Hello,

We sell image-analysis software to small shops and need a pan-tilt security camera to run it on. It should notice customers, turn to them, hear which side a voice comes from, and answer. We plan 2,000 a year. Shops would pay about 90,000 yen, so we aim for a factory cost under 35,000 yen.

It stands screwed to a counter or hangs from a ceiling's JIS C 8340 switch box (screws 83.5 mm apart), locked so that nobody lifts it off without a tool. Some shops will put it on the window pane instead. Our window unit, sold separately, has four 20 mm magnets on a 128 mm circle around an 88 mm sending coil. Its receiver gives regulated 12 V. Otherwise power comes from a 12 V adapter with an angled 5.5 x 2.1 mm plug. Either way there are 15 W.

Space is tight. The base may cover 180 mm, the turning head may sweep a 250 mm circle, and nothing may rise above 220 mm. Please stay under 1.2 kg. We want at least 300° of pan at 100°/s, and tilt from level to at least 80° at 25°/s. It will turn some hundreds of times a day.

You must fit our depth module (110 x 16 x 4.5 mm, 1.6 W, never above 60 °C) and a camera with a 180° M12 lens. Shops are dusty and reach 35 °C.

Customers will push the head, and that must not break it. If power fails the head must stay where it is, on a window too. It must pass the IEC 62368-1 test for mounted equipment, 50 N downward and 50 N along the mounting surface. No cable may show between the moving parts.

We are a small electronics assembler. We build by hand at benches with hand presses, and can pay for eleven moulds at most, casting dies included.

Kind regards

# The design

**What the shop asks of the two axes**

The depth module is 110 mm long. Beside it the wide camera and a speaker need some 46 mm more, so the head becomes a lying barrel, 170 mm between its cap seams and 90 mm across. I reckon it at 0.45 kg, with its centre of mass 48 mm from the tilt axis. Tilt must therefore carry 0.45 x 9.81 x 0.048 = 0.21 N m.

On a counter or ceiling the pan axis is upright and the weight asks nothing of it. On a window it lies level. With the head looking straight out, about 0.63 kg of head and neck hang 25 mm off the axis: 0.63 x 9.81 x 0.025 = 0.155, say 0.16 N m, to be held without current.

**Fitting a long head into a 250 mm circle**

A yoke with an arm at each end of the barrel would fit the circle. But its arms stand where the two direction microphones belong, 173 mm apart at the barrel's ends, and they need moulds of their own. I choose one neck that enters the barrel from behind, with the tilt axis 47 mm behind the barrel's axis.

With the neck on the pan axis, the microphone horns would reach 92.5 mm forward and 90.9 mm sideways, which sweeps a circle of 259 mm. I set the neck 25 mm back. The horns then reach 67.5 mm forward and the circle is about 227 mm. Looking straight up, the barrel's back edge sweeps nearly the same circle.

The tilt axis stands 94 mm above the base's underside. It can hardly be lower, as the underside of the level head passes only about 1 mm above the turntable. The pods' edge rises highest at about 67° of elevation, 197 mm above the counter.

**Pan: one gear stage that a hand can overrule**

A motor under the spindle would raise the head by about 13 mm, its 17.5 mm body less the 4.6 mm that are free there, and block the way of the wiring. So a round NEMA 14 stepper stands beside the spindle. Ten teeth on its shaft drive an acetal wheel of 136 teeth, module 0.5.

At 120°/s the motor runs at 272 rpm and gives 0.045 N m. The axis gets 0.045 x 13.6 x 0.9 - 0.15 = 0.40 N m. The 0.15 is deliberate drag: two nylon shoes press on the wheel with 11 N each at 26.7 mm radius, with friction of about 0.25. With roughly 0.05 N m of motor cogging they hold the 0.16 N m on a window. A worm would hold better but would need a clutch. Here a push of about 10 N at the barrel's end only pulls the motor out of step.

Two 6802 bearings, 15 mm apart, carry the spindle. A wave spring loads them with 35 N/mm x 2 mm = 70 N. Under a ceiling the shoes' 22 N and the 6 N of head and neck pull against it, so the spindle stays seated. Only the test's 50 N on top would lift it off its seat, by (78 - 70) / 35 = 0.2 mm.

A geared servo with an encoder would also do. The price aim decides for a stepper that counts from an optical home switch.

**Tilt: a worm that holds, a clutch that gives**

Tilt must hold 0.21 N m without power, so here I take the worm. A NEMA 8 stepper drives brass gears of 20 and 46 teeth, then a single-start worm and a bronze wheel of 50 teeth, 115:1 in all. With friction of 0.15 the worm passes on a third of its input: 0.011 x 2.3 x 0.9 x 50 x 0.33 = 0.38 N m at 30°/s. The lead angle is 4.6°, so it locks while friction stays above about 0.075.

A shove would load those small teeth. The wheel therefore sits on a greased cone under 140 N of disc springs and slips at about 0.6 N m, or 6.5 N at the lens face. It goes on holding wherever it was pushed to. An accelerometer notices the push, and the axis homes again.

A 4 mm hardened pin in an arc of the left tilt block ends the travel. With 50 N down on the level head's front, 92 mm from the axis, and the head's own 0.2 N m, the pin takes (4.6 + 0.2 - 0.6) / 0.0105 = 400 N. On 2.8 mm of its length that is 36 MPa, against some 100 MPa that moist glass-filled nylon bears.

**Power and signals through a turning neck**

A ten-core lead twisted 170° each way within a 31 mm spindle, hundreds of times a day, would tire. A capsule slip ring sits in the spindle instead. Tilt twists the lead only 45° either way, so there it simply runs through the hollow hub. A connector at the neck's foot lets head and base be built apart.

**Counter, ceiling and window with one underside**

The window unit fixes four magnets at 64 mm radius, and these set the base's size: 163 mm at the rim. A straight plug in the side wall would stand out some 30 mm and break the 180 mm limit, so the jack points down into a bay open to rim and underside.

For counter and ceiling there is a separate plate with four keyhole studs. The camera slides 5 mm forward on them, and an M3 screw from the back locks it. The plate is aluminium, because the magnets would cling to steel. A 50 N push at the top pulls on the far stud with up to 50 x 193 / 98.6 = 98 N.

**Keeping the depth module under 60 °C**

The head makes about 5.9 W at rest. Skin and vents pass 0.28 + 0.09 W/K, so the air inside is 16 K above the room and the module about 23 K. The module lies with paste on a black aluminium spreader that follows the shell. A thermistor is glued to the spreader's back, behind the module. Vents lie low and high both on a counter and under a ceiling. The tilt motor sits on an aluminium bracket that draws off its 2.3 W, and sleeps at rest.

**Eleven moulds, 2,000 a year**

White PC-ABS is moulded for the bowl, ring, turntable, two head shells and end cap. The base frame and tilt block are PA6-GF30, for stiffness at the bearings, and the pan wheel is acetal. With the die-cast neck core that makes ten tools. Separate left and right caps and tilt blocks would make twelve, so one cap serves both ends and one block both sides.

Chassis, wall plate and heat spreader are laser-cut and folded, the spindle, hub and worm are turned, and the metal gears are turned and hobbed: no moulds there. Plastic housings and a plastic base frame keep the mass down.

**Building and opening it by hand**

Tilt joint, chassis and shells become the head, which is screwed to the neck; pan wheel and turntable close over the connector. The bearings go into the frame by their outer rings. The spindle slides through by hand, and spring, shim and circlip hold it, so the head comes off again without a press. The bowl goes on last. With it off, the pan motor unscrews from below.

**Check against the brief**

- Base 180 mm: met, 163. Sweep 250 mm: met, about 227. Height 220 mm: met, 197 at the worst tilt.
- Mass 1.2 kg: the budget is 0.95 kg with the plate, but adding up the pieces gives nearer 1.1. To be weighed.
- Pan 300° at 100°/s: met by calculation, 340° at 120°/s. Tilt to 80° at 25°/s: met likewise, 0 to 90° at 30°/s.
- 12 V, 15 W: up to about 14.5 W with both motors and speaker running (head 5.9, windings 1.9 and 2.3, work at the motor shafts 1.9, drivers 1.5, speaker 1). The input diode adds about 0.4 V x 1.2 A = 0.5 W, which leaves nothing, so the axes must move in turn while the speaker talks. To be measured.
- 60 °C in a 35 °C room: kept by the sum, but only with pauses of the module, and to be tested. At rest I estimate 58 °C, and 59.8 °C when looking steeply up or down. This is the weakest point: 0.2 x 0.37 = 0.07 W more reaches the limit, and the speaker takes up to 1 W, whose 1 / 0.37 = 2.7 K pass it at any tilt. So the processor pauses the module when the thermistor reads 59 °C, and wakes it at 56 °C, by a switch in the module's 5 V supply. The 1 K left must cover the thermistor's error and the drop from module to spreader. If tests show more, the pause must begin lower, and in a 35 °C room it then comes at rest too. With the module off and the speaker on, the air inside is (5.9 - 1.6 + 1) / 0.37 = 14.3 K above the room, or 49 °C. The cost is gaps in the module's pictures, in long talk and, in so warm a room, also when the head looks steeply up or down. Can your software do without them then?
- 50 N: to be tested. The corners of the chassis's bend reliefs may start to yield at about 65 N. On a window the two far magnets would each have to hold 50 x 193 / (2 x 88.4) = 55 N, and some 5 N more for the camera's own weight. That grip isn't shown; if the glass leaves less, they must be stronger.
- Pushes: the clutch and the pan motor give way; to be tested.
- Holding without power: 0.20 against 0.16 N m for pan, but only if the shoes' friction exceeds (0.16 - 0.05) / (22 x 0.0267) = 0.19. Dry nylon on acetal may have less; then stiffer springs or another shoe material are needed. The worm holds tilt. To be tested with fresh grease. The magnets' grip depends on the glass, also to be tested. A push may lever the camera off the pane and drop it on someone, so a steel safety cord ties the base to the window frame. It comes in the box, 1.2 mm thick with its nylon coat, and passes under the base in the 1.5 mm that the grip pads leave. Its end goes up through the rear keyhole, is drawn out of the lock's slot with tweezers and runs through the cord's own eye outside the rim. On a window both openings are free, and the loop holds some 12 mm of the bowl's floor between them. A screwed clamp on the frame, above the camera, leaves it at most 20 mm of slack. Whether floor and cord stand the fall is to be tested.
- Hundreds of turns a day: wear of shoes and slip ring to be tested.
- Dust: a lip under the turntable's seam and a round hub in the head's opening cover the two moving gaps, but the vents are open and have no filter; to be tested.
- Switch box (83.5 mm), window unit's magnet circle (128 mm) and coil (88 mm), tool-locked mounting (M3 screw), depth module (110 x 16 x 4.5 mm), wide camera (180° M12 lens): met. Plug: the jack is 5.5 x 2.1 mm, but your plug's head must be compared with the 13 mm wide bay. Hearing the side of a voice, the speaker's loudness, and whether the processor module runs your software: to be tested.
- Hidden cables: met, they run inside spindle, neck and hub. Eleven moulds: met, with ten tools. Hand presses: open; the clinched nuts, standoffs and studs need the most force, to be compared with what yours give.
- Cost: not costed. Steppers, shared pieces and folded sheet serve it, but the 35,000 yen must be worked out before moulds are ordered.

A miss and a trade-off remain. On a window, pan rolls the picture, so there it only levels the head and the 180° lens covers the room. That misses your wish that it turn to customers: is the wide picture enough there? Tilt has about 0.5° of play, which the head's weight takes up except near balance.

The model that follows stands on its plate, so it has no cord. The cord and the module's pauses must be tested before release.

design.py (build123d, millimetres) builds the pieces and their assembly, and ends with product, the parts list, where each made piece names the folder of its shop programs. Its other words: bodies: what moves as one, the first standing still; joins: how the copies of a body hold; joints: a tree, each at 0 in the pose drawn; couples: gears, screws, belts and cables; cables: drawn only; order: each copy with the way it comes from, and how far; show: about six seconds of the product at work; stands: false if it is held, hung or bolted down; mounted: what a wall, door or bench holds; yearly: how many are made in a year; spec: the ratings, loads, sizes and flows of such a product; lead: screwed in along its way; drives: what moves each axis; tools: tool points with their payload. Part 1 of 3:

FILE: design.py
"""Pan-tilt shop security camera, locked to its plate on a counter: round base, turntable with an off-centre neck, cylindrical head."""

from functools import cache
from math import acos, atan, cos, degrees, pi, radians, sin, sqrt, tan

from build123d import *


# ---- Mouldings and screws
WALL = 2.2
RIB = 1.2
DRAFT = 0.6  # degrees, on bosses, ribs and wells
SHUT_OFF = 4  # degrees, where a mould's halves shut on each other
CORNER_R = WALL / 2  # inside, where two walls meet
BOSS_D, PILOT_D, CLEAR_D = 6, 2.35, 3.2  # for 2.9 tapping screws
SMALL_BOSS_D, SMALL_PILOT_D, SMALL_CLEAR_D = 4.6, 1.8, 2.4  # for 2.2 tapping screws
WELL_D, WELL_BORE, WELL_FLOOR = 9.4, 6.4, 2  # hollow posts that sink a 2.9 screw
M25_CLEAR_D, M3_CLEAR_D = 2.7, 3.4
PRESS, PIN_PRESS = 0.04, 0.02  # in plastic seats, where a flange or clip also holds the part; of pins in reamed holes
PEG_PLAY, ROOT_R = 0.15, 0.6  # at moulded pegs; at the roots of bosses and walls
MODULE, PRESSURE_ANGLE, BACKLASH = 0.5, 20, 0.06  # spur gears

# ---- Axes. In the base z is the upright pan axis and -y is the front; in the head x is its axis and z the line of sight.
NECK_Y = 25  # the neck stands behind the pan axis
PIVOT_Z = 94  # tilt axis over the base's underside
PIVOT_BACK = 47  # tilt axis behind the head's own axis
ELEVATION = 40  # line of sight over the base's plane, as it stands
ELEVATIONS, PAN_SWING = (0, 90), 170

# ---- Base
BOWL_H = 25.5
BOWL_ARC_R, BOWL_ARC_CENTRE = 65, (17, 32)  # the flare of its wall
LOBE_D, LOBE_R, LOBES = 21, 69.5, 4
DOME_R, DOME_TOP = 175, 48.4  # ring and turntable lie on one sphere
DISC_R, DISC_GAP = 58.8, 0.5
LIP_R, LIP_Z = (56, 61), (33.6, 35.2)  # dust lip under the turntable
TONGUE_R, TONGUE_Z = (77.8, 79), 23
POST_R, POST_TOP = 65, 22
GATE_TAB, GATE_R, GATE_ANGLE = (1.4, 6), 72, 67.5  # the ring is gated on a tab between two bosses, which touches nothing
MAGNET_D, MAGNET_H, MAGNET_R = 20, 8, 64
FOOT_D, FOOT_H, FOOT_R = 16, 1.5, 61
COIL_D, COIL_BORE, COIL_H = 88, 66, 3
RECEIVER, RECEIVER_ANGLE = (10, 20), 65  # the coil's own controller and regulator, at its rim
JACK_AT, JACK_THREAD, JACK_Z = (-20, 62), 8, 12  # 5.5 x 2.1 barrel socket
PLUG_BAY_W, PLUG_BAY_Y = 13, 50  # takes an angled plug, whose lead leaves through the rim or into the switch box

# ---- Wall plate: a slit ring of aluminium, so that the magnets don't drag on it and it is no shorted turn for the coil
STUD_R, STUD_ANGLES = 55.5, (0, 90, 180, 280)  # one is off the pattern, so that it fits one way
KEYHOLE_TRAVEL, KEYHOLE_D, KEYHOLE_W, KEYHOLE_T = 5, 5.2, 3, 1.5  # for keyhole standoffs
STUD_D, STUD_NECK, STUD_HEAD = 5.4, (2.5, 1.7), (4.5, 1.5)
PLATE_D, PLATE_BORE, PLATE_T, PLATE_ROUND = 140, 94, 2, 2
BOX_PITCH, BOX_HOLE_D, BOX_SINK_D, BOX_TAB = 83.5, 4.5, 7.5, (20, 6)  # JIS C 8340 switch box; the tab's width and its edge round the screw
LOCK_X, LOCK_Y, LOCK_Z, LOCK_W, LOCK_TOP = 20, 62, 6.5, 10, 12  # the plate's tab stands in the bowl, and a screw from the rim locks them
LOCK_SLOT, LOCK_BAY_H = (11, 9), 11
PLATE_Z = -FOOT_H - PLATE_T

# ---- Pan drive
DECK_R, DECK_T, DECK_RIB_H, ARM_W = 59, 2.5, 3.5, 10
SPOKE_T, UNDER_RIBS, UNDER_RIB_H = 2.4, (45, 115, 245, 315), 5  # the ribs pass beside the board
DECK_Z = POST_TOP - DECK_T
PAN_BORE, PAN_SEAT, PAN_WIDTH, PAN_INNER = 15, 24, 5, 17.9  # bearing 6802
PAN_BEARING_Z = (12, 27)
TOWER_D, TOWER_BORE = 28.6, 21.6
TOWER_TOP = PAN_BEARING_Z[1] + PAN_WIDTH
# A wave spring of 35 N/mm presses the lower inner ring with 70 N. A stack that is 0.4 off leaves 56 N, against 22 N of the shoes and 6 N of a hanging head.
WAVE_RING, WAVE_STRIP, WAVE_TURNS, WAVES, WAVE_GAP, WAVE_FREE = (15.3, 17.8), 0.35, 3, 4, 2.5, 4.5  # crest to crest, with flat ends
BACKING = (15.1, 21, 0.5)  # shim ring DIN 988 15 x 21, between spring and circlip
CLIP_GROOVE, CLIP_GROOVE_W, CLIP_LAND = 14.3, 1.1, 1.2  # for a circlip DIN 471 15 x 1
CLIP_T, CLIP_BACK, CLIP_LUG, CLIP_EYE_D = 1, 2.2, 3.6, 1.7  # DIN 471 15 x 1
CLIP_Z = PAN_BEARING_Z[0] - WAVE_GAP - BACKING[2] - CLIP_T
SPINDLE_Z, SPINDLE_D, SPINDLE_SHOULDER = CLIP_Z - CLIP_LAND, PAN_BORE - 0.01, 17.5  # seats 15 g6: both inner rings slide
SLIP_RING_D, SLIP_RING_Z, SLIP_ROTOR_D, SLIP_ROTOR_Z = 8.5, (17, 33), 4, 14.5
SPINDLE_BORE, SPINDLE_THROAT, SPINDLE_MOUTH, SPINDLE_FLARE = SLIP_RING_D + 0.1, 7, 1.2, 2
FLANGE_D, FLANGE_Z, FLANGE_SCREW_R = 34, (33, 36), 12.5
SPIGOT_D, SPIGOT_H, SLIP = 17, 2, 0.03  # the neck's pilot passes the slip ring's socket
WHEEL_TEETH, PINION_TEETH, PINION_SHIFT, MESH_PLAY = 136, 10, 0.3, 0.1
PAN_CENTRES = MODULE * ((WHEEL_TEETH + PINION_TEETH) / 2 + PINION_SHIFT) + MESH_PLAY
WHEEL_Z, WHEEL_WEB, WHEEL_RIM_R, WHEEL_SCREW_R = (30, 35), 2, 31.4, 21.3
VANE_T, VANE_Z = 1.5, 26.5  # it runs half round, so the sensor tells which way home lies
VANE_R = WHEEL_RIM_R + VANE_T / 2
STOP_R, STOP_POST, STOP_TOP = 42, (6, 3), 38.3  # the neck's lug meets this post 1 degree past the range
KEY_D, KEY_ANGLE = 3, 210  # peg that keys the wheel to the neck
PAN_MOTOR_Z, PAN_MOTOR_D, PAN_MOTOR_H, PAN_MOTOR_PILOT = 24.5, 36.5, 17.5, 16  # round NEMA 14
EAR_PITCH, EAR_W, EAR_T, PAN_SHAFT_D, PAN_SHAFT_L, PINION_W = 44, 7, 1.5, 4, 10.5, 6  # round NEMA 14
# Two sprung shoes drag on the wheel with 0.15 N m and the motor cogs with 0.05, so they hold without current the 0.16 that the head's weight asks on a wall or pane.
SHOE_R, SHOE_ANGLE, SHOE_D, SHOE_L, SHOE_CHAMFER = 26.7, 60, 5.5, 10.5, 0.3
SPRING_WIRE, SPRING_D, SPRING_COILS, SPRING_FREE, SPRING_L = 0.6, 5.4, 5, 11.7, 7  # 11 N
SHOE_Z = FLANGE_Z[1] - WHEEL_WEB - SHOE_L
SHOE_BORE, SHOE_BOSS_D, SHOE_BOSS_Z = SPRING_D + 0.2, 8.4, (SHOE_Z - SPRING_L - 2, WHEEL_Z[0] - 0.4)
SENSOR, SENSOR_SLOT, SENSOR_EAR = (14, 5, 7.5), (5, 4.5), 1.5  # slotted optical switch
SENSOR_HOLE, SENSOR_PEG, SENSOR_PEG_D = 10, 4, 2
LEAD_HOLE_AT, LEAD_HOLE_D = (19, -45), 9
DECK_WINDOW_D, DECK_WINDOW_R, DECK_WINDOW_ANGLES = 24, 41, (82, 180)

# ---- Neck
SLEEVE_D, SLEEVE_WALL, SLEEVE_BLEND, NECK_DRAFT = 23.2, 1.6, 5, 1
CORE_D, CORE_BORE, CORE_BORE_DRAFT, CORE_CAP = 19.6, 15.4, 1.2, 3
FOOT_PLATE_R, FOOT_PLATE_T, SPIGOT_SINK_D, NECK_SCREW_Y = 26, 5, SPIGOT_D + 1.5, 4.9
FOOT_POCKET, FOOT_POCKET_R, FOOT_POCKET_ANGLES = (12, 22), 17, (210, 322)  # they core out the foot
LUG_Y, LUG_W, LUG_T = (35, 44.5), (9.6, 4), 2.5  # stop lug at its root and tip
TUNNEL_W, TUNNEL_TOP, NECK_CABLE_X, NECK_CABLE_D = 5, 43, -2, 5  # the head's lead leaves the neck sideways, between the ways of the two screws
NECK_WINDOW_W = 4.6  # across the whole bore, so that it passes the plug of the head's lead
CABLE_BUSH_BORE, CABLE_BUSH_FLANGE = 4, (5.8, 0.8)
# The head's lead plugs into the slip ring's beside a flat of the foot; a cradle of the turntable and the pan wheel shut the pair in.
LINK_SOCKET, LINK_PLUG, LINK_DEPTH, LINK_PLAY = (15.5, 9.5, 4.2), (14.3, 4, 3.2), 2.5, 0.2  # wire-to-wire connector, 10 ways at 1.25; how deep the plug goes in
LINK_ANGLE, FOOT_FLAT, LINK_Y = -20, 18, -1.5
LINK_L = LINK_SOCKET[1] + LINK_PLUG[1] - LINK_DEPTH
FOOT_TOP, POCKET_Z = FLANGE_Z[1] + FOOT_PLATE_T, FLANGE_Z[1] + LUG_T  # the turntable's bosses stand in pockets of the foot

# ---- Tilt drive. In the blocks z runs outward along the tilt axis and x toward the chassis.
HUB_D, HUB_W, HUB_FLAT, HUB_SEAT, HUB_SHOULDER = 28, 24, 9, 8, 9.4
TILT_BORE, TILT_SEAT, TILT_WIDTH, TILT_FLANGE, TILT_FLANGE_T, TILT_X = 8, 12, 3.5, 13.6, 0.8, 15  # bearing MF128
STUB_ENDS, STUB_BORE, STUB_BORE_X, HUB_SLOT_X, HUB_TAP_DEPTH = (-39.6, 21), NECK_CABLE_D + 0.1, -3, (-4.5, 7.5), 7
BUSH_RECESS = (CABLE_BUSH_FLANGE[0] + 0.4, CABLE_BUSH_FLANGE[1] + 0.1)
BLOCK_Z, BLOCK_T, BLOCK_EYE_D, BLOCK_PAD_T = TILT_X + TILT_FLANGE_T, 3.5, 22, 1.5
PIN_D, PIN_L, PIN_TIP, HOME_ELEVATION, PIN_ROOM = 2, 10, 19, 55, 1.5  # home vane; the room under a pin in a blind hole
PIN_X = BLOCK_Z - BLOCK_PAD_T - SENSOR[0] / 2
STOP_PIN_D, STOP_PIN_L, STOP_PIN_R, STOP_PIN_TIP, STOP_ARC_W = 4, 20, 10.5, 19, 4.6  # the left block's arc stops it 1.6 degrees past the range
BLOCK_FOOT_W, BLOCK_FOOT_T, BLOCK_FOOT_Z = 48, 3, 5
BLOCK_SCREW_Y, BLOCK_SCREW_Z, BLOCK_PEG_Y, BLOCK_PEG_D = 19, 10, 9, 3
BLOCK_WINDOW_X, BLOCK_WINDOW_D, TILT_SENSOR_R = 39, 10, 15
WORM_MODULE, WORM_PITCH_D, WORM_L, WORM_X, WORM_ANGLE = 0.6, 7.5, 10, 32.6, 12  # single start, right hand
WORM_LEAD, WORM_ROOT_W, WORM_NECK_D = pi * WORM_MODULE, 0.4, 5.2
LEAD_ANGLE = degrees(atan(WORM_MODULE / WORM_PITCH_D))
TILT_TEETH, TILT_WHEEL_W, TILT_WHEEL_WEB = 50, 5, 1.5  # its teeth slant by the worm's lead angle
TILT_PINION_TEETH, TILT_GEAR_TEETH, CUT_PLAY = 20, 46, 0.05  # spur stage from the motor to the worm
WORM_PLAY = 0.1  # on the worm's centres, which a moulded block and its pegs set
TILT_CENTRES = (WORM_MODULE * TILT_TEETH + WORM_PITCH_D) / 2 + WORM_PLAY
SPUR_CENTRES = MODULE * (TILT_PINION_TEETH + TILT_GEAR_TEETH) / 2 + CUT_PLAY
CHANNEL_W, CHANNEL_T, BRACKET_X, BRACKET_STEP, BRACKET_ROUND = 25, 3, (-6, 28), 6, 2.5  # along the channel from the worm; its far wall ends beside the motor
BRACKET_SCREWS, BRACKET_PEGS, BRACKET_PEG_D = [(4, 5.5), (17, 3)], [(-2.5, 5.5), (11, -6)], 3
WORM_BORE, WORM_SEAT, WORM_WIDTH, WORM_FLANGE, WORM_FLANGE_T, WORM_SEAT_PRESS = 4, 9, 4, 10.3, 1, 0.01  # bearing F684
BRACKET_Z, WALL_Y, BEARING_Y = BLOCK_Z + BLOCK_T, CHANNEL_W / 2 - CHANNEL_T, CHANNEL_W / 2 + WORM_FLANGE_T  # its seat, the walls' inner faces, the bearings' outer faces
WORM_ENDS, JOURNAL_END, WORM_THREAD, THREAD_RELIEF = (-18, 18.5), BEARING_Y - 0.8, 3, (2.3, 1.3)  # a locking nut takes out the end float
TILT_PINION_W, TILT_GEAR_W, GEAR_BORE, GEAR_PRESS, GEAR_CHAMFER = 5, 3, 3.9, 0.03, 0.2
GEAR_BOSS = -BEARING_Y - WORM_ENDS[0] - TILT_GEAR_W
TILT_MOTOR_W, TILT_MOTOR_L, TILT_MOTOR_PITCH, TILT_MOTOR_PILOT = 20, 33, 16, 15  # NEMA 8
TILT_SHAFT_D, TILT_SHAFT_L, TILT_MOTOR_TAP, M2_CLEAR_D = 4, 10, 3, 2.2  # NEMA 8

# ---- Overload clutch. Three disc springs press the tilt wheel on a greased cone with 140 N. It slips at 0.6 N m, and then still holds the head.
CONE_R, CONE_ANGLE, CONE_GAP, CONE_PLAY = 10.5, 20, 0.3, 0.1  # its radius at the wheel's web, its half angle
CROSS_PIN_D, CROSS_PIN_L, CROSS_PIN_X = 3, 22, 36.8  # the pin lies half sunk in the cone's back
DISCS, DISC_SPRING, DISC_FREE, DISC_FITTED = 3, (8.2, 16, 0.4), 0.9, 0.6  # DIN 2093 C 16, in series
CLUTCH_WASHER, CLUTCH_GROOVE, CLUTCH_CLIP_T = (8.4, 16, 1.6), 6, 0.7  # ISO 7089 M8; E-clip DIN 6799 6
TILT_WHEEL_X = WORM_X - TILT_WHEEL_W / 2
DISCS_X = TILT_WHEEL_X - DISCS * DISC_FITTED
CLUTCH_CLIP_X = DISCS_X - CLUTCH_WASHER[2] - CLUTCH_CLIP_T

# ---- Head
HEAD_R, HEAD_L, SEAM = 45, 170, 0.2
TROUGH, TROUGH_Z, TROUGH_FLARE, TROUGH_FLOOR_T, TROUGH_ROUND, TROUGH_BLEND = (145, 10.6), 39.5, (57, 55), 1.6, 1.5, 1.2
STRIP, STRIP_X, STRIP_ROUND, WINDOW, WINDOW_T = (103, 9.8), -20.5, 1, (100, 9), 1
DEPTH_LENS_X, DEPTH_LENS_D, DOTS_X, DOT_D = -55, 6, (-61, -46), 1
POD, POD_X, POD_Y, POD_Z, POD_DRAFT, POD_ROUND, POD_BROW, POD_BLEND = (46, 25.5), 55, 27, 45, 3, 1.5, 3, 1
EYE_Y, LENS_D = 26.5, 13.5
GRILLE_D, GRILLE_PITCH, GRILLE_ROWS = 1.1, (3, 1.5), (4, 3, 4)
HORN_X, HORN_D, HORN_Z, HORN_WAIST, HORN_TAPER = 86.4, 9, (35.5, 45.5), 44, 3
FUNNEL_D, FUNNEL_L = (8, 3), 6
PORT_X, PORT_ANGLE, PORT_D = -55, 38, 2.5  # voice microphone, under the strip's lens
MIC_D, MIC_POCKET, MIC_H, MIC_SEAT_Z, VOICE_SEAT_Z = 6.2, 5.8, 3.2, 38.9, 30.5  # the pocket squeezes the rubber boot
LEDGE_L, LEDGE_X, LEDGE_Z, LEDGE_FLARE, VENTS, VENT_PITCH, VENT_W, VENT_Y = 158, -1, -22, 12, 19, 7, 3, -40
# Three more rows of vents lie in the barrel's back, so that air comes in below and leaves above on a counter as on a ceiling.
BACK_VENT_Y, BACK_VENT_MIDDLE, BACK_VENT_FLARE = (25, 35.5), 18, 30  # the outer rows' ends, the middle row's half length, the lean of the outermost ends
NUB_D, NUB_AT, NUB_ROUND = 6, (-81.5, -41.3), 1.5  # it ends the vent ledge on the left
BULGE_L, BULGE_X, BULGE_Z = 42, -19, -14
CAP_TOP, CAP_CREST, CAP_RIM = 95, (44.2, 87.4), 1.3  # crown, where the dome meets the rim's round, the rim's land
CAP_WALL, CAP_LIP_R, CAP_LIP_L = 1.8, (41.2, 42.6), 2.8
CAP_SCREW_X, CAP_SCREW_Z, CAP_WELL_D, CAP_SCREW_BORE, CAP_LUG = 77.5, -37.5, 9, 5, (7, 4.2)  # sunk in the back of the barrel
CHEEK_R, CHEEK_L, CHEEK_FLARE, CHEEK_ROUND = 19.5, 83, 10, 4  # they house the tilt joint
SLOT_W, SLOT_Y, SLOT_Z, SLOT_WALL, HUB_OPENING, STUB_NOTCH = 25.2, -11, -33.8, 1.6, 28.8, 21.5
SHELL_LIP_T, SHELL_LIP_H = 1, 2
SHELL_SCREWS = [(x, y) for x in (-74, 25) for y in (-33, 33)]
SHELL_SPIGOT_D, SHELL_PILOT_Z = 4.6, 26.5
SPIGOT_FIT, SPIGOT_FREE = SHELL_SPIGOT_D + 0.2, SHELL_SPIGOT_D + 1  # holes that locate on these spigots, and those that only pass them

# ---- Inside the head
CHASSIS_Z, CHASSIS_T, CHASSIS_H, CHASSIS_FLANGE, CHASSIS_FLANGE_X = 4.8, 1.2, 56, 9, (-63, 14)
CHASSIS_EAR, CHASSIS_ROUND, CLINCH_D, STANDOFF_L = 12, 2, 4.2, 8
CHASSIS_WINDOWS = {-39: (34, 28), 32: (22, 24)}  # air passes under the board; their middles and sizes
BLOCK_SEAT = PIVOT_BACK + CHASSIS_Z
BOARD_T, MAIN_BOARD, MAIN_X, MAIN_Z = 1.6, (132, 55), -8, CHASSIS_Z + STANDOFF_L
MAIN_HOLES = [(x, y) for x in (-55, 55) for y in (-21.5, 21.5)]
CHASSIS_X = (SHELL_SCREWS[0][0] - CHASSIS_EAR / 2, MAIN_X + MAIN_HOLES[-1][0] + 5)
CPU_X, CPU_W, CPU_H, PAD_W, PAD_T, PAD_SQUEEZE = -14, 40, 3, 30, 1, 0.2
FINS, FIN_PITCH, FIN_T, FIN_H, SINK_BASE, SINK_FOOT_X = 13, 4.5, 1.2, 7, 2, 22
SINK_SCREW_X = FIN_PITCH * (FINS - 2) / 2
DEPTH_BODY, DEPTH_Z, DEPTH_EAR_T = (110, 16, 4.5), 36.9, 1
DEPTH_SCREWS = [(-45, 12), (45, -12)]  # from the strip's middle
# The depth module lies on a heat spreader, whose wing follows the shell's wall and whose two feet the upper shell screws clamp to the chassis.
# Of the head's 5.9 W the skin passes 0.28 W/K and the vents 0.09: the air inside is 16 K over the room and the module 23 K, or 58 C in a room of 35 C.
SPREADER_T, SPREADER_L, SPREADER_Y, SPREADER_SLANT, SPREADER_HOLE_D, SPREADER_TAB = 1, 90, 26.4, 60, 2.8, 8
SPREADER_FOOT_W, SPREADER_EAR, SPREADER_ROUND = 14, 9, 1  # air passes between the feet
SPREADER_X, SPREADER_Z = sum(x for x, _ in SHELL_SCREWS) / len(SHELL_SCREWS), DEPTH_Z - DEPTH_BODY[2] - SPREADER_T
SPREADER_DROP = SPREADER_Z - CHASSIS_Z - CHASSIS_T
SPREADER_WING = (SPREADER_DROP - 3 * SPREADER_T) / sin(radians(SPREADER_SLANT))  # from bend to bend
THERMISTOR, THERMISTOR_AT = (4, 3, 2), (-58, 2)  # on the spreader's back, behind the depth module and beside the heat sink
STRIP_GASKET_T, STRIP_GASKET_ROUND, RING_GASKET, RING_GASKET_T, RING_SQUEEZE = 1.5, 2, (20, 13.8), 2, 0.6
POD_SCREW_PITCH, CAMERA_Z, CAMERA_BOARD, SPEAKER_D, SPEAKER_H = 27, 27, (33, 18, 1.2), 20, 5
POD_SEAT_Z = POD_Z - WALL - RING_GASKET_T + RING_SQUEEZE
SPEAKER_EAR_Z = POD_SEAT_Z - SPEAKER_H + 1
ANTENNA, ANTENNA_X, ANTENNA_ANGLE = (30, 8, 0.4), -12, -50  # stuck inside the front shell

# ---- Power board, parts toward the bowl's floor
POWER_BOARD, POWER_X, POWER_Z = (38, 72), -39, 17
POWER_HOLES = [(-9, -22), (-9, 22), (14.5, 3)]
# Where each lead plugs in, on its board
POWER_SOCKETS = {"inlet": (5, -36), "coil": (19, -31), "motor": (19, -19), "home": (19, 29), "harness": (1, 36)}
MAIN_SOCKETS = {"harness": (66, -5), "home": (66, 12.5), "motor": (-66, -10), "service": (-66, 13), "depth": (24, 2), "camera": (35, 18),
                "speaker": (44, -22), "right ear": (44, -13), "left ear": (-54, 14), "voice": (-47, -22), "antenna": (-4.4, -24.6), "thermistor": (-50, -4)}
SOCKET_H, PLUG_H, FLEX_H = 2.4, 5.5, 1.3  # the leads over the board: side entry, top entry, flat cable

# ---- A P-clip grips the harness before each of its plugs
HARNESS_D, P_CLIP_R, P_CLIP_ARM, P_CLIP_W, P_CLIP_T = 3, 2.4, 6.5, 6.4, 1.6
BASE_CLIP = (-19, -40.5, POWER_Z - BOARD_T - SOCKET_H + P_CLIP_R)
HEAD_CLIP = (MAIN_X + MAIN_HOLES[-1][0], -12, CHASSIS_Z)


def lean(depth, angle=DRAFT):
    return depth * tan(radians(angle))


def polar(r, angle):
    return r * cos(radians(angle)), r * sin(radians(angle))


def bolt_circle(r, count, first=0):
    return [polar(r, first + 360 * k / count) for k in range(count)]


def on_block(at):
    return tuple((ON_BLOCK * Pos(*at)).position)[:2]


def dome_z(r, inset=0):
    return DOME_TOP - DOME_R + sqrt((DOME_R - inset) ** 2 - r**2)


def bowl_r(z, inset=0):
    return BOWL_ARC_CENTRE[0] + sqrt((BOWL_ARC_R - inset) ** 2 - (z - BOWL_ARC_CENTRE[1]) ** 2)


POSTS, FRAME_SCREWS = bolt_circle(POST_R, 4), bolt_circle(POST_R, 4, 45)
STUDS, BOX_SCREWS = [polar(STUD_R, angle) for angle in STUD_ANGLES], bolt_circle(BOX_PITCH / 2, 2, 90)
KEYHOLES, SHOES = [(x, y - KEYHOLE_TRAVEL / 2) for x, y in STUDS], bolt_circle(SHOE_R, 2, SHOE_ANGLE)
FLANGE_SCREWS, WHEEL_SCREWS = bolt_circle(FLANGE_SCREW_R, 3, 30), bolt_circle(WHEEL_SCREW_R, 3, 30)
NECK_SCREWS = [(0, NECK_Y - NECK_SCREW_Y), (0, NECK_Y + NECK_SCREW_Y)]
PAN_MOTOR_SCREWS = [(PAN_CENTRES, side * EAR_PITCH / 2) for side in (-1, 1)]
POWER_SCREWS = [(POWER_X + x, -y) for x, y in POWER_HOLES]
TILT_MOTOR_SCREWS = [(a * TILT_MOTOR_PITCH / 2, b * TILT_MOTOR_PITCH / 2) for a in (-1, 1) for b in (-1, 1)]
BLOCK_SCREWS = [(a * BLOCK_SCREW_Z, b * BLOCK_SCREW_Y) for a in (-1, 1) for b in (-1, 1)]
BLOCK_PEGS = [(a * BLOCK_SCREW_Z, b * BLOCK_PEG_Y) for a in (-1, 1) for b in (-1, 1)]
STANDOFFS = [(MAIN_X + x, y) for x, y in MAIN_HOLES]
CLINCH_NUTS = [*BLOCK_SCREWS, HEAD_CLIP[:2]]
CAP_SCREWS = [(-CAP_SCREW_X, 0), (CAP_SCREW_X, 0)]
POD_SCREWS = [(-POD_SCREW_PITCH / 2, 0), (POD_SCREW_PITCH / 2, 0)]
PORT_Y = -(HEAD_R - WALL) * sin(radians(PORT_ANGLE))
TILT_SENSOR_HOLE = TILT_SENSOR_R + SENSOR[2] + 3
ON_FOOT = Rot(0, 0, LINK_ANGLE) * Pos(FOOT_FLAT + LINK_PLAY + LINK_SOCKET[0] / 2, LINK_Y, FLANGE_Z[1] + LINK_SOCKET[2] / 2)  # the back of the neck's socket; its mouth faces +y
ON_BLOCK = Location(polar(TILT_CENTRES, WORM_ANGLE), WORM_ANGLE)  # the worm's bracket on the left block
WORM_PLANE = Plane((0, 0, WORM_X), x_dir=(1, 0, 0), z_dir=(0, 1, 0))
LOCK_PLANE = Plane((LOCK_X, LOCK_Y, LOCK_Z), x_dir=(1, 0, 0), z_dir=(0, 1, 0))
PORT_PLANE = Plane((PORT_X, 0, 0), x_dir=(1, 0, 0), z_dir=(0, -sin(radians(PORT_ANGLE)), cos(radians(PORT_ANGLE))))
PIN_PLANE = Plane((PIN_X, 0, 0), x_dir=(1, 0, 0), z_dir=(0, *polar(1, 180 - HOME_ELEVATION)))
STOP_PIN_PLANE = Plane((-STOP_PIN_TIP, *polar(STOP_PIN_R, 180 - sum(ELEVATIONS) / 2)), x_dir=(0, 1, 0), z_dir=(1, 0, 0))
UP = (Align.CENTER, Align.CENTER, Align.MIN)
DOWN = (Align.CENTER, Align.CENTER, Align.MAX)
CUT = Mode.SUBTRACT


# ---------------------------------------------------------------- features that many pieces share
class Peg(BasePartObject):
    """A round boss or hole along z, d across at z0. It narrows toward z1 by its draft, or widens if that is negative."""

    def __init__(self, d, z0, z1, draft=0, mode=Mode.ADD):
        plane, h = Plane((0, 0, z0), x_dir=(1, 0, 0), z_dir=(0, 0, z1 - z0)), abs(z1 - z0)
        super().__init__(Solid.make_cone(d / 2, d / 2 - lean(h, draft), h, plane) if draft else Solid.make_cylinder(d / 2, h, plane), mode=mode)


class Pad(BasePartObject):
    """A square pad, rib or pocket along z, w x h at z0. It narrows toward z1 by its drafts in x and y."""

    def __init__(self, w, h, z0, z1, draft=(0, 0), radius=0, mode=Mode.ADD):
        less = [2 * lean(abs(z1 - z0), angle) for angle in draft]
        solid = Solid.make_loft([Wire.make_rect(w, h, Plane.XY.offset(z0)), Wire.make_rect(w - less[0], h - less[1], Plane.XY.offset(z1))], ruled=True)
        super().__init__(solid.fillet(radius, solid.edges()) if radius else solid, mode=mode)


def turned(*corners):
    """The solid that the outline (radius, z) sweeps round z."""
    with BuildPart() as part:
        with BuildSketch(Plane.XZ):
            with BuildLine():
                Polyline(*corners, close=True)
            make_face()
        revolve()
    return part.part


def ring(bore, outside, z0, z1):
    return turned((bore / 2, z0), (outside / 2, z0), (outside / 2, z1), (bore / 2, z1))


def gear_outline(teeth, module=MODULE, shift=0):
    """Involute wheel with a tooth on +x. Under the base circle the flanks are radial."""
    pitch = module * teeth / 2
    base, tip, root = pitch * cos(radians(PRESSURE_ANGLE)), pitch + (1 + shift) * module, pitch - (1.25 - shift) * module
    thickness = pi * module / 2 + 2 * lean(shift * module, PRESSURE_ANGLE) - BACKLASH
    involute = lambda r: degrees(tan(acos(base / r)) - acos(base / r))
    half = lambda r: degrees(thickness / (2 * pitch)) + involute(pitch) - involute(max(r, base))
    step, start = 360 / teeth, max(root, base)
    with BuildLine() as tooth:
        for side in (-1, 1):
            ThreePointArc(*(polar(r, side * half(r)) for r in (start, (start + tip) / 2, tip)))
            if root < base:
                Line(*(polar(r, side * half(r)) for r in (root, base)))
        Line(polar(tip, -half(tip)), polar(tip, half(tip)))
        Line(polar(root, half(root)), polar(root, step - half(root)))
    face = Face(Wire([edge.rotate(Axis.Z, k * step) for k in range(teeth) for edge in tooth.edges()]))
    return face if face.normal_at().Z > 0 else -face


# ---------------------------------------------------------------- base
@cache
def bowl_skin(inset=0):
    """The bowl as one solid: flared wall and four lobes. With an inset it is open at the top; a whole wall in, it is the room inside, with its corners rounded."""
    top, room = BOWL_H + bool(inset), inset == WALL
    with BuildPart() as skin:
        with BuildSketch(Plane.XZ):
            with BuildLine():
                wall = ThreePointArc(*((bowl_r(z, inset), z) for z in (inset, top / 2, top)))
                Polyline(wall @ 1, (0, top), (0, inset), wall @ 0)
            make_face()
        revolve()
        if room:
            add(rim_bays(WALL), mode=CUT)
            fillet(skin.faces().sort_by(Axis.Z)[0].edges() + skin.edges(Select.NEW), CORNER_R)
        with BuildPart() as lobes:
            with PolarLocations(LOBE_R, LOBES, 45):
                Peg(LOBE_D - 2 * inset, inset, top, -DRAFT)
            if room:
                fillet(lobes.edges().group_by(Axis.Z)[0], CORNER_R)
    return skin.part


@cache
def rim_bays(wall=0):
    """The plug's bay and the lock screw's, both open to the rim and the underside; with a wall, the mounds over them."""
    with BuildPart() as bays:
        with BuildSketch(Plane.XY.offset(JACK_Z + wall)):
            with Locations((JACK_AT[0], PLUG_BAY_Y + 20)):
                SlotCenterToCenter(40, PLUG_BAY_W + 2 * wall, rotation=90)
        extrude(amount=-JACK_Z - wall - 1, taper=-1)
        with Locations((LOCK_X, LOCK_Y + WALL + lean(LOCK_BAY_H + wall) + 15)):
            Pad(LOCK_W + 2 * wall, 30 + 2 * wall, LOCK_BAY_H + wall, -1, (-1, -DRAFT))
        fillet([e for e in bays.edges() if e.center().Z > 0], CORNER_R + wall / 2)
    return bays.part


@cache
def lock_notch():
    """The lock screw's way through the back of its bay, open toward the underside."""
    r = M3_CLEAR_D / 2
    x, y = polar(r, -SHUT_OFF)
    mouth = x + lean(LOCK_Z + 1 - y, SHUT_OFF)
    with BuildPart() as notch:
        with BuildSketch(LOCK_PLANE):
            with BuildLine():
                arch = ThreePointArc((x, y), (0, -r), (-x, y))
                Polyline(arch @ 1, (-mouth, LOCK_Z + 1), (mouth, LOCK_Z + 1), arch @ 0)
            make_face()
        extrude(amount=WALL + 1, both=True)
    return notch.part


def make_base_bowl():
    with BuildPart() as bowl:
        add(bowl_skin())
        add(bowl_skin(WALL), mode=CUT)
        add(rim_bays(), mode=CUT)
        # half collars that locate the magnets
        with BuildPart(mode=Mode.PRIVATE) as collar:
            add(ring(MAGNET_D + 0.3, MAGNET_D + 0.3 + 2 * RIB, WALL / 2, WALL + 2.8))
            split(bisect_by=Plane.YZ.offset(2), keep=Keep.BOTTOM)
        with PolarLocations(MAGNET_R, LOBES, 45):
            add(collar.part)
        # collar that centres the coil
        add(ring(COIL_BORE - 0.4 - 2 * RIB, COIL_BORE - 0.4, WALL / 2, WALL + 1))
        with Locations(*POSTS):
            Peg(WELL_D, POST_TOP, WALL / 2, -DRAFT)
            fillet(bowl.edges(Select.NEW), ROOT_R)
            Peg(WELL_BORE, POST_TOP - WELL_FLOOR, -1, -DRAFT, mode=CUT)
            Peg(CLEAR_D, 0, POST_TOP, mode=CUT)
        with Locations(JACK_AT):
            Peg(JACK_THREAD + 0.3, JACK_Z, JACK_Z + WALL, mode=CUT)
        # slot for the wall plate's tab, and the lock screw's way to it
        with Locations((LOCK_X, LOCK_Y - LOCK_SLOT[1] / 2)):
            Pad(*LOCK_SLOT, 0, WALL + CORNER_R, mode=CUT)
        add(lock_notch(), mode=CUT)
        # keyholes, in a floor thinned to suit the studs' necks
        with BuildSketch():
            with Locations(*KEYHOLES):
                SlotCenterToCenter(KEYHOLE_TRAVEL, KEYHOLE_W, rotation=90)
                with Locations((0, -KEYHOLE_TRAVEL / 2)):
                    Circle(KEYHOLE_D / 2)
        extrude(amount=WALL, mode=CUT)
        with BuildSketch(Plane.XY.offset(KEYHOLE_T)):
            with Locations(*KEYHOLES):
                SlotCenterToCenter(KEYHOLE_TRAVEL, KEYHOLE_D + 0.8, rotation=90)
        extrude(amount=WALL - KEYHOLE_T, mode=CUT)
    return bowl.part


@cache
def under_dome(inset):
    """All that lies under the sphere of ring and turntable, less an inset."""
    rim = TONGUE_R[1]
    with BuildPart() as room:
        with BuildSketch(Plane.XZ):
            with BuildLine():
                dome = RadiusArc((0, dome_z(0, inset)), (rim, dome_z(rim, inset)), DOME_R - inset)
                Polyline(dome @ 1, (rim, 0), (0, 0), dome @ 0)
            make_face()
        revolve()
    return room.part


def make_base_ring():
    seam, rim = DISC_R + DISC_GAP, bowl_r(BOWL_H)
    with BuildPart() as cover:
        with BuildSketch(Plane.XZ) as section:
            with BuildLine():
                top = RadiusArc((seam, dome_z(seam)), (rim - 0.1, dome_z(rim - 0.1)), DOME_R)
                under = RadiusArc((LIP_R[1], dome_z(LIP_R[1], WALL)), (TONGUE_R[0] - 0.1, dome_z(TONGUE_R[0] - 0.1, WALL)), DOME_R - WALL)
                Polyline(top @ 1, (rim, BOWL_H), (TONGUE_R[1] + 0.3, BOWL_H), (TONGUE_R[1], TONGUE_Z), (TONGUE_R[0], TONGUE_Z), under @ 1)
                Polyline(under @ 0, (LIP_R[1] - 0.1, LIP_Z[0]), (LIP_R[0], LIP_Z[0]), (LIP_R[0], LIP_Z[1]), (seam - 0.1, LIP_Z[1]), top @ 0)
            make_face()
            fillet(section.vertices().sort_by(Axis.X)[-2], 1.5)
        revolve()
        with BuildPart():
            with Locations(*POSTS, *FRAME_SCREWS):
                Peg(BOSS_D, POST_TOP, DOME_TOP, -DRAFT)
            with PolarLocations(GATE_R, 1, GATE_ANGLE):
                Pad(*GATE_TAB, POST_TOP, DOME_TOP, (-DRAFT, -DRAFT))
            add(under_dome(WALL / 2), mode=Mode.INTERSECT)
        with Locations(*POSTS, *FRAME_SCREWS):
            Peg(PILOT_D, POST_TOP, dome_z(POST_R, WALL), DRAFT, mode=CUT)
    return cover.part


@cache
def under_rib():
    with BuildPart() as rib:
        Pad(2 * DECK_R - 2, SPOKE_T, DECK_Z, DECK_Z - UNDER_RIB_H, (83, 1))
        split(bisect_by=Plane.YZ.offset(TOWER_D / 2 - 1))
    return rib.part


@cache
def motor_room():
    """The pan motor's way in from below, up to the seat of its ears. The bore in the deck sets the gears' centres."""
    with BuildPart() as room:
        with BuildSketch(Plane.XY.offset(DECK_Z)):
            with Locations((PAN_CENTRES, 0)):
                SlotCenterToCenter(EAR_PITCH, EAR_W + 0.8, rotation=90)
        extrude(amount=PAN_MOTOR_Z - DECK_Z, taper=DRAFT)
        with Locations((PAN_CENTRES, 0)):
            Peg(PAN_MOTOR_D + 0.1, DECK_Z, PAN_MOTOR_Z)
            Peg(PAN_MOTOR_D + 1.1, DECK_Z, DECK_Z + 0.6, 45)
    return room.part


def make_base_frame(stock=0):
    """stock is what the mould leaves in the bearing seats for boring."""
    rib_top, mid, seat = POST_TOP + DECK_RIB_H, DECK_Z + DECK_T / 2, PAN_SEAT - PRESS
    with BuildPart() as frame:
        with BuildSketch(Plane.XY.offset(DECK_Z)):
            Circle(DECK_R)
            for angle in (45, 135):
                SlotCenterToCenter(2 * POST_R, ARM_W, rotation=angle)
        extrude(amount=DECK_T)
        # bearing tower, rim and spokes
        for z in (TOWER_TOP, PAN_BEARING_Z[0]):
            Peg(TOWER_D, z, mid, -DRAFT)
            fillet(frame.edges(Select.NEW), 2 * ROOT_R)
        add(turned((DECK_R - 3, mid), (DECK_R - 1, mid), (DECK_R - 1.15, rib_top), (DECK_R - 2.85, rib_top)))
        fillet(frame.edges(Select.NEW), ROOT_R)
        with Locations(Rot(0, 0, 45), Rot(0, 0, 135)):
            Pad(2 * (POST_R - BOSS_D / 2 - 1), SPOKE_T, mid, rib_top - 0.2, (1, 1))
        with Locations(*(Rot(0, 0, angle) for angle in UNDER_RIBS)):
            add(under_rib())
        for mouth, inward in ((PAN_BEARING_Z[0], 1), (TOWER_TOP, -1)):
            Peg(seat - 2 * stock, mouth, mouth + inward * PAN_WIDTH, 0.8 * bool(stock), mode=CUT)
            Peg(seat + 0.8, mouth, mouth + inward * 0.8, 45, mode=CUT)
        Peg(TOWER_BORE, mid, TOWER_TOP, -DRAFT, mode=CUT)
        Peg(TOWER_BORE, mid, PAN_BEARING_Z[0], -DRAFT, mode=CUT)
        # stop post and its gussets
        with Locations((0, -STOP_R)):
            Pad(*STOP_POST, STOP_TOP, mid, (-DRAFT, -DRAFT))
            Pad(STOP_POST[0] - 1, SPOKE_T, FLANGE_Z[1] - 1, mid, (-30, -DRAFT))
        # a hood over each ear of the motor
        with Locations(*PAN_MOTOR_SCREWS):
            Peg(EAR_W + 2 * WALL, PAN_MOTOR_Z + WALL, mid, -DRAFT)
            Peg(BOSS_D, TOWER_TOP + 1.5, PAN_MOTOR_Z, -DRAFT)
        add(motor_room(), mode=CUT)
        with Locations(*PAN_MOTOR_SCREWS):
            Peg(PILOT_D, PAN_MOTOR_Z, TOWER_TOP + 1.5, -DRAFT, mode=CUT)
        # sockets of the drag shoes and their springs
        with Locations(*SHOES):
            for z in SHOE_BOSS_Z:
                Peg(SHOE_BOSS_D, z, mid, -DRAFT)
            Peg(SHOE_BORE, SHOE_Z - SPRING_L, SHOE_BOSS_Z[1], -DRAFT, mode=CUT)
        # bosses for the harness's clip, the board and the home sensor
        with Locations(BASE_CLIP[:2]):
            for z in (BASE_CLIP[2], POST_TOP + 2):
                Peg(BOSS_D, z, mid, -DRAFT)
            Peg(PILOT_D, BASE_CLIP[2], POST_TOP + 2, mode=CUT)
        with Locations(*POWER_SCREWS, (0, SENSOR_HOLE - VANE_R)):
            Peg(SMALL_BOSS_D, POWER_Z, mid, -DRAFT)
            fillet(frame.edges(Select.NEW), ROOT_R)
            Peg(SMALL_PILOT_D, POWER_Z, POST_TOP, mode=CUT)
        with Locations((0, -SENSOR_PEG - VANE_R)):
            Peg(SENSOR_PEG_D + PEG_PLAY, DECK_Z, POST_TOP, mode=CUT)
        with Locations(LEAD_HOLE_AT):
            Peg(LEAD_HOLE_D, DECK_Z, POST_TOP, mode=CUT)
        with Locations(*(polar(DECK_WINDOW_R, angle) for angle in DECK_WINDOW_ANGLES)):
            Peg(DECK_WINDOW_D, DECK_Z, POST_TOP, -DRAFT, mode=CUT)
        with Locations(*FRAME_SCREWS):
            Peg(CLEAR_D, DECK_Z, POST_TOP, mode=CUT)
    return frame.part


def plate_flat(tab=0, undersize=0):
    """tab is how far the lock's tab reaches beyond the start of its bend. The slit lies under the plug's bay."""
    root, reach = LOCK_Y - 2 * PLATE_T, BOX_PITCH / 2 - BOX_TAB[1]
    with BuildSketch() as flat:
        Circle(PLATE_D / 2)
        Circle(PLATE_BORE / 2, mode=CUT)
        with GridLocations(0, reach + PLATE_BORE / 2, 1, 2):
            Rectangle(BOX_TAB[0], PLATE_BORE / 2 - reach)
        with Locations((JACK_AT[0], PLATE_D / 2)):
            Rectangle(PLUG_BAY_W, PLATE_D, mode=CUT)
        with Locations((LOCK_X, root)):
            Rectangle(LOCK_W + 2 * PLATE_T, PLATE_D, align=(Align.CENTER, Align.MIN), mode=CUT)
        fillet([v for v in flat.vertices() if abs(abs(v.Y) - reach) < 0.01 and abs(abs(v.X) - BOX_TAB[0] / 2) < 0.01 or v.Y > root + 1], PLATE_ROUND)
        if tab:
            with Locations((LOCK_X, root)):
                Rectangle(LOCK_W, tab, align=(Align.CENTER, Align.MIN))
            fillet(flat.vertices().sort_by(Axis.Y)[-2:], PLATE_ROUND)
        with Locations(*STUDS):
            Circle((STUD_D - undersize) / 2, mode=CUT)
        with Locations(*BOX_SCREWS):
            Circle((BOX_HOLE_D - undersize) / 2, mode=CUT)
    return flat.sketch

def make_wall_plate():
    t, top = PLATE_T, LOCK_TOP - PLATE_Z
    with BuildPart() as plate:
        extrude(plate_flat(), amount=t)
        with Locations(*((*at, t) for at in BOX_SCREWS)):
            CounterSinkHole(BOX_HOLE_D / 2, BOX_SINK_D / 2, counter_sink_angle=90)
        # the lock's tab
        with BuildSketch(Plane.YZ.offset(LOCK_X)):
            with BuildLine():
                outer = RadiusArc((LOCK_Y - 2 * t, 0), (LOCK_Y, 2 * t), -2 * t)
                inner = RadiusArc((LOCK_Y - 2 * t, t), (LOCK_Y - t, 2 * t), -t)
                Polyline(outer @ 1, (LOCK_Y, top), (LOCK_Y - t, top), inner @ 1)
                Line(outer @ 0, inner @ 0)
            make_face()
        extrude(amount=LOCK_W / 2, both=True)
        fillet(plate.edges().filter_by(Axis.Y).group_by(Axis.Z)[-1], PLATE_ROUND)
        with Locations(Pos(0, 0, -PLATE_Z) * LOCK_PLANE.location):
            Peg(CLINCH_D, 0, -t, mode=CUT)
    return plate.part


def make_power_board():
    with BuildPart() as board:
        with BuildSketch():
            Rectangle(*POWER_BOARD)
            with Locations(*POWER_HOLES):
                Circle(M25_CLEAR_D / 2, mode=CUT)
        extrude(amount=BOARD_T)
    return board.part


# ---------------------------------------------------------------- pan drive and neck
def spindle_outline():
    """(radius, z) from the clip's end round the outside to the spigot."""
    seat, groove, flange, spigot, top = SPINDLE_D / 2, CLIP_GROOVE / 2, FLANGE_D / 2, (SPIGOT_D - SLIP) / 2, FLANGE_Z[1] + SPIGOT_H
    return [(seat - 0.5, SPINDLE_Z), (seat, SPINDLE_Z + 0.5), (seat, CLIP_Z), (groove, CLIP_Z), (groove, CLIP_Z + CLIP_GROOVE_W), (seat, CLIP_Z + CLIP_GROOVE_W),
            (seat, TOWER_TOP), (SPINDLE_SHOULDER / 2, TOWER_TOP), (SPINDLE_SHOULDER / 2, FLANGE_Z[0]), (flange - 0.4, FLANGE_Z[0]), (flange, FLANGE_Z[0] + 0.4),
            (flange, FLANGE_Z[1]), (spigot, FLANGE_Z[1]), (spigot, top - 0.3), (spigot - 0.3, top)]


def make_pan_spindle():
    bore, throat, top = SPINDLE_BORE / 2, SPINDLE_THROAT / 2, FLANGE_Z[1] + SPIGOT_H
    with BuildPart() as spindle:
        add(turned(*spindle_outline(), (throat + SPINDLE_MOUTH, top), (throat, top - SPINDLE_MOUTH), (throat, SLIP_RING_Z[1]), (bore, SLIP_RING_Z[1]),
                   (bore, SPINDLE_Z + SPINDLE_FLARE), (bore + SPINDLE_FLARE, SPINDLE_Z)))
        with Locations(*FLANGE_SCREWS):
            Peg(2.5, *FLANGE_Z, mode=CUT)
    return spindle.part


def make_pan_wheel():
    web = FLANGE_Z[1] - WHEEL_WEB
    with BuildPart() as wheel:
        with BuildSketch(Plane.XY.offset(WHEEL_Z[0])):
            add(gear_outline(WHEEL_TEETH))
        extrude(amount=WHEEL_Z[1] - WHEEL_Z[0])
        Peg(2 * WHEEL_RIM_R + 1.2, web, FLANGE_Z[1])
        Peg(2 * WHEEL_RIM_R, WHEEL_Z[0], web, DRAFT, mode=CUT)
        fillet(wheel.edges(Select.LAST).filter_by(GeomType.CIRCLE).sort_by(Axis.Z)[-1], ROOT_R / 2)
        Peg(FLANGE_D + 0.1, web, FLANGE_Z[1], mode=CUT)
        with BuildSketch(Plane.YZ):
            Polygon((WHEEL_RIM_R, WHEEL_Z[0]), (WHEEL_RIM_R + 0.1, VANE_Z), (WHEEL_RIM_R + VANE_T - 0.1, VANE_Z), (WHEEL_RIM_R + VANE_T, WHEEL_Z[0]), align=None)
        revolve(revolution_arc=180)
        with Locations(*WHEEL_SCREWS):
            Peg(SMALL_CLEAR_D, web, FLANGE_Z[1], mode=CUT)
        with Locations(polar(WHEEL_SCREW_R, KEY_ANGLE)):
            Peg(KEY_D + PEG_PLAY, web, FLANGE_Z[1], mode=CUT)
    return wheel.part


def make_drag_shoe():
    return make_disc(SHOE_D, SHOE_L, SHOE_CHAMFER)


def make_drag_spring():
    return ring(SPRING_D - 2 * SPRING_WIRE, SPRING_D, 0, SPRING_L)


@cache
def neck_cone(d, draft=NECK_DRAFT):
    """A cone of the neck from its top, d across, down to the flange."""
    with BuildPart() as cone:
        with Locations((0, NECK_Y)):
            Peg(d, PIVOT_Z - HUB_SEAT, FLANGE_Z[1], -draft)
    return cone.part


@cache
def tunnel():
    """The way of the head's lead out of the foot of the neck, open below so that it is laid in."""
    with BuildPart() as way:
        with Locations((CORE_D * 2 / 3, NECK_Y)):
            Pad(CORE_D * 2 / 3, TUNNEL_W, TUNNEL_TOP, FLANGE_Z[1] - 1, (-3, -3))
    return way.part


def make_neck_core(machined=True):
    top = PIVOT_Z - HUB_SEAT
    with BuildPart() as core:
        with BuildSketch(Plane.XY.offset(FLANGE_Z[1])):
            Circle(FOOT_PLATE_R + 0.5)
            with Locations((0, NECK_Y)):
                Circle(CORE_D / 2 + 3)
            make_hull()
            split(bisect_by=Plane.XZ.offset(FOOT_PLATE_R - 0.3), keep=Keep.BOTTOM)
            split(bisect_by=Plane.YZ.rotated((0, 0, LINK_ANGLE)).offset(FOOT_FLAT), keep=Keep.BOTTOM)
        extrude(amount=FOOT_PLATE_T, taper=3)
        with BuildSketch(Plane.XY.offset(FLANGE_Z[1])):
            flank = [(w / 2, y) for w, y in zip(LUG_W, LUG_Y)]
            Polygon(*flank, *((-x, y) for x, y in flank[::-1]), align=None)
        extrude(amount=LUG_T, taper=3)
        add(neck_cone(CORE_D))
        fillet([e for e in core.edges(Select.NEW) if abs(e.center().Z - FOOT_TOP) < 0.01], 1)
        chamfer(core.edges().sort_by(Axis.Z)[-1], 0.4)
        with Locations((0, NECK_Y)):
            Peg(CORE_BORE, top - CORE_CAP, FLANGE_Z[1], -CORE_BORE_DRAFT, mode=CUT)
        fillet(core.edges(Select.LAST).filter_by(GeomType.CIRCLE).sort_by(Axis.Z)[-1], 0.5)
        with BuildPart(mode=CUT):
            with Locations((0, NECK_Y)):
                Peg(CORE_BORE - 2 * lean(CORE_CAP, CORE_BORE_DRAFT), top, FOOT_TOP, -CORE_BORE_DRAFT)
                Pad(CORE_D, NECK_WINDOW_W, top, top - 2 * CORE_CAP, (0, -3), mode=Mode.INTERSECT)
        # seat in the window for the lead's bush
        with Locations((NECK_CABLE_X, NECK_Y)):
            Peg(NECK_CABLE_D, top, top - CORE_CAP, -3, mode=CUT)
        add(tunnel(), mode=CUT)
        with Locations(polar(WHEEL_SCREW_R, KEY_ANGLE)):
            Peg(KEY_D, FLANGE_Z[1], FLANGE_Z[1] - WHEEL_WEB + 0.2, 3)
        with Locations(*WHEEL_SCREWS):
            Peg(SMALL_BOSS_D + PEG_PLAY, POCKET_Z, FOOT_TOP, -5, mode=CUT)
        with BuildSketch(Plane.XY.offset(FOOT_TOP)):
            for angle in FOOT_POCKET_ANGLES:
                with PolarLocations(FOOT_POCKET_R, 1, angle):
                    SlotOverall(FOOT_POCKET[1], FOOT_POCKET[0], rotation=90)
        extrude(amount=POCKET_Z - FOOT_TOP, taper=5, mode=CUT)
        fillet(core.edges(Select.LAST).group_by(Axis.Z)[0], ROOT_R)
        Peg(SPIGOT_D - 1.2, FLANGE_Z[1], FOOT_TOP, -3, mode=CUT)
        if machined:
            Peg(SPIGOT_D, FLANGE_Z[1], FOOT_TOP, mode=CUT)
            Peg(SPIGOT_SINK_D, FOOT_TOP, FOOT_TOP - 1, 45, mode=CUT)
            with Locations(*FLANGE_SCREWS):
                Peg(M25_CLEAR_D, FLANGE_Z[1], FOOT_TOP, mode=CUT)
            with Locations(*WHEEL_SCREWS):
                Peg(SMALL_CLEAR_D, FLANGE_Z[1], POCKET_Z, mode=CUT)
            with Locations(*NECK_SCREWS):
                Peg(M25_CLEAR_D, top - CORE_CAP, top, mode=CUT)
    return core.part


@cache
def turntable_skin(depth=0):
    """Dome and neck as one solid, blended; depth runs from 0 at the outside to 1 at the inside of the wall."""
    rim, foot = DISC_R + 2 * bool(depth), dome_z(DISC_R, WALL) - 3 * bool(depth)
    with BuildPart() as skin:
        with BuildSketch(Plane.XZ):
            with BuildLine():
                dome = RadiusArc((0, dome_z(0, WALL * depth)), (rim, dome_z(rim, WALL * depth)), DOME_R - WALL * depth)
                Polyline(dome @ 1, (rim, foot), (0, foot), dome @ 0)
            make_face()
        revolve()
        with Locations(Location((0, NECK_Y), 90)):
            Peg(SLEEVE_D - 2 * SLEEVE_WALL * depth, PIVOT_Z - HUB_FLAT - SEAM + bool(depth), POCKET_Z, -NECK_DRAFT)
        fillet(skin.edges(Select.NEW), SLEEVE_BLEND + WALL * depth)
    return skin.part


@cache
def link_cradle():
    """Ribs under the dome for the neck's connector: two rails over it, and a wall outside it whose ends turn in."""
    w, _, h = (size + 2 * LINK_PLAY for size in LINK_SOCKET)
    length, rim, top = LINK_L + 2 * LINK_PLAY, -h / 4, DOME_TOP - FLANGE_Z[1]
    with BuildPart() as ribs:
        with Locations(ON_FOOT * Pos(0, LINK_L / 2)):
            with Locations((w / 2 - RIB / 2, 0)):
                Pad(3 * RIB, length + 2 * RIB, rim, top, (-DRAFT, -DRAFT))
            Pad(w + 2 * lean(top), length + 2 * lean(top), rim, top, (DRAFT, DRAFT), mode=CUT)
            with Locations(*((RIB, side * length / 4) for side in (-1, 1))):
                Pad(w - RIB, RIB, h / 2, top, (-DRAFT, -DRAFT))
        add(under_dome(WALL / 2), mode=Mode.INTERSECT)
    return ribs.part


def make_turntable():
    with BuildPart() as cover:
        add(turntable_skin())
        add(turntable_skin(1), mode=CUT)
        with Locations(*WHEEL_SCREWS):
            Peg(SMALL_BOSS_D, POCKET_Z, dome_z(WHEEL_SCREW_R, WALL / 2), -DRAFT)
            fillet(cover.edges(Select.NEW), ROOT_R)
            Peg(SMALL_PILOT_D, POCKET_Z, dome_z(WHEEL_SCREW_R, WALL), DRAFT, mode=CUT)
        add(link_cradle())
    return cover.part


# ---------------------------------------------------------------- tilt drive
def hub_outline():
    """(radius, x) from the wheel's stub to the harness's stub."""
    half = [(TILT_BORE / 2, TILT_X), (HUB_SHOULDER / 2, TILT_X), (HUB_SHOULDER / 2, HUB_W / 2), (HUB_D / 2 - 0.5, HUB_W / 2), (HUB_D / 2, HUB_W / 2 - 0.5)]
    ends = [[(TILT_BORE / 2 - 0.3, x), (TILT_BORE / 2, x + inward)] for x, inward in zip(STUB_ENDS, (0.3, -0.3))]
    return ends[0] + [(r, -x) for r, x in half] + half[::-1] + ends[1][::-1]


def make_tilt_hub():
    with BuildPart() as hub:
        with Locations(Plane.YZ):
            add(turned((0, STUB_ENDS[0]), *hub_outline(), (0, STUB_ENDS[1])))
            add(ring(CLUTCH_GROOVE, TILT_BORE + 1, -CLUTCH_CLIP_X - CLUTCH_CLIP_T - 0.05, -CLUTCH_CLIP_X), mode=CUT)
            add(turned((0, STUB_BORE_X - 0.3 * STUB_BORE), (STUB_BORE / 2, STUB_BORE_X), (STUB_BORE / 2, STUB_ENDS[1]), (0, STUB_ENDS[1])), mode=CUT)
        # seat of the neck, and the harness's way from it
        Pad(HUB_W + 2, HUB_D, -HUB_FLAT, -HUB_D, mode=CUT)
        Peg(CORE_D + 0.2, -HUB_SEAT, -HUB_D, mode=CUT)
        with BuildSketch():
            with Locations((sum(HUB_SLOT_X) / 2, 0)):
                SlotOverall(HUB_SLOT_X[1] - HUB_SLOT_X[0], NECK_CABLE_D)
        extrude(amount=-HUB_FLAT, mode=CUT)
        with Locations((NECK_CABLE_X, 0)):
            Peg(BUSH_RECESS[0], -HUB_SEAT, BUSH_RECESS[1] - HUB_SEAT, mode=CUT)
        with GridLocations(0, 2 * NECK_SCREW_Y, 1, 2):
            Peg(2.5, -HUB_SEAT, HUB_TAP_DEPTH - HUB_SEAT, mode=CUT)
            Peg(2.05, -HUB_SEAT, HUB_TAP_DEPTH + 1.5 - HUB_SEAT, mode=CUT)
        # reamed holes for cross pin, stop pin and home pin
        with Locations((-CROSS_PIN_X, 0)):
            Peg(CROSS_PIN_D - PIN_PRESS, -TILT_BORE, TILT_BORE, mode=CUT)
        with Locations(STOP_PIN_PLANE):
            bore, floor = (STOP_PIN_D - PIN_PRESS) / 2, STOP_PIN_L + PIN_ROOM
            add(turned((0, 0), (bore, 0), (bore, floor), (0, floor + 0.6 * bore)), mode=CUT)
        with Locations(PIN_PLANE):
            Peg(PIN_D - PIN_PRESS, HUB_D, PIN_TIP - PIN_L - PIN_ROOM, mode=CUT)
    return hub.part


@cache
def gusset():
    with BuildPart() as rib:
        with Locations((BLOCK_SEAT - 1, 0)):
            Pad(22, 1.8, BLOCK_Z + 0.5, BLOCK_FOOT_Z + 1, (42, 1))
        split(bisect_by=Plane.YZ.offset(BLOCK_SEAT - 1), keep=Keep.BOTTOM)
    return rib.part
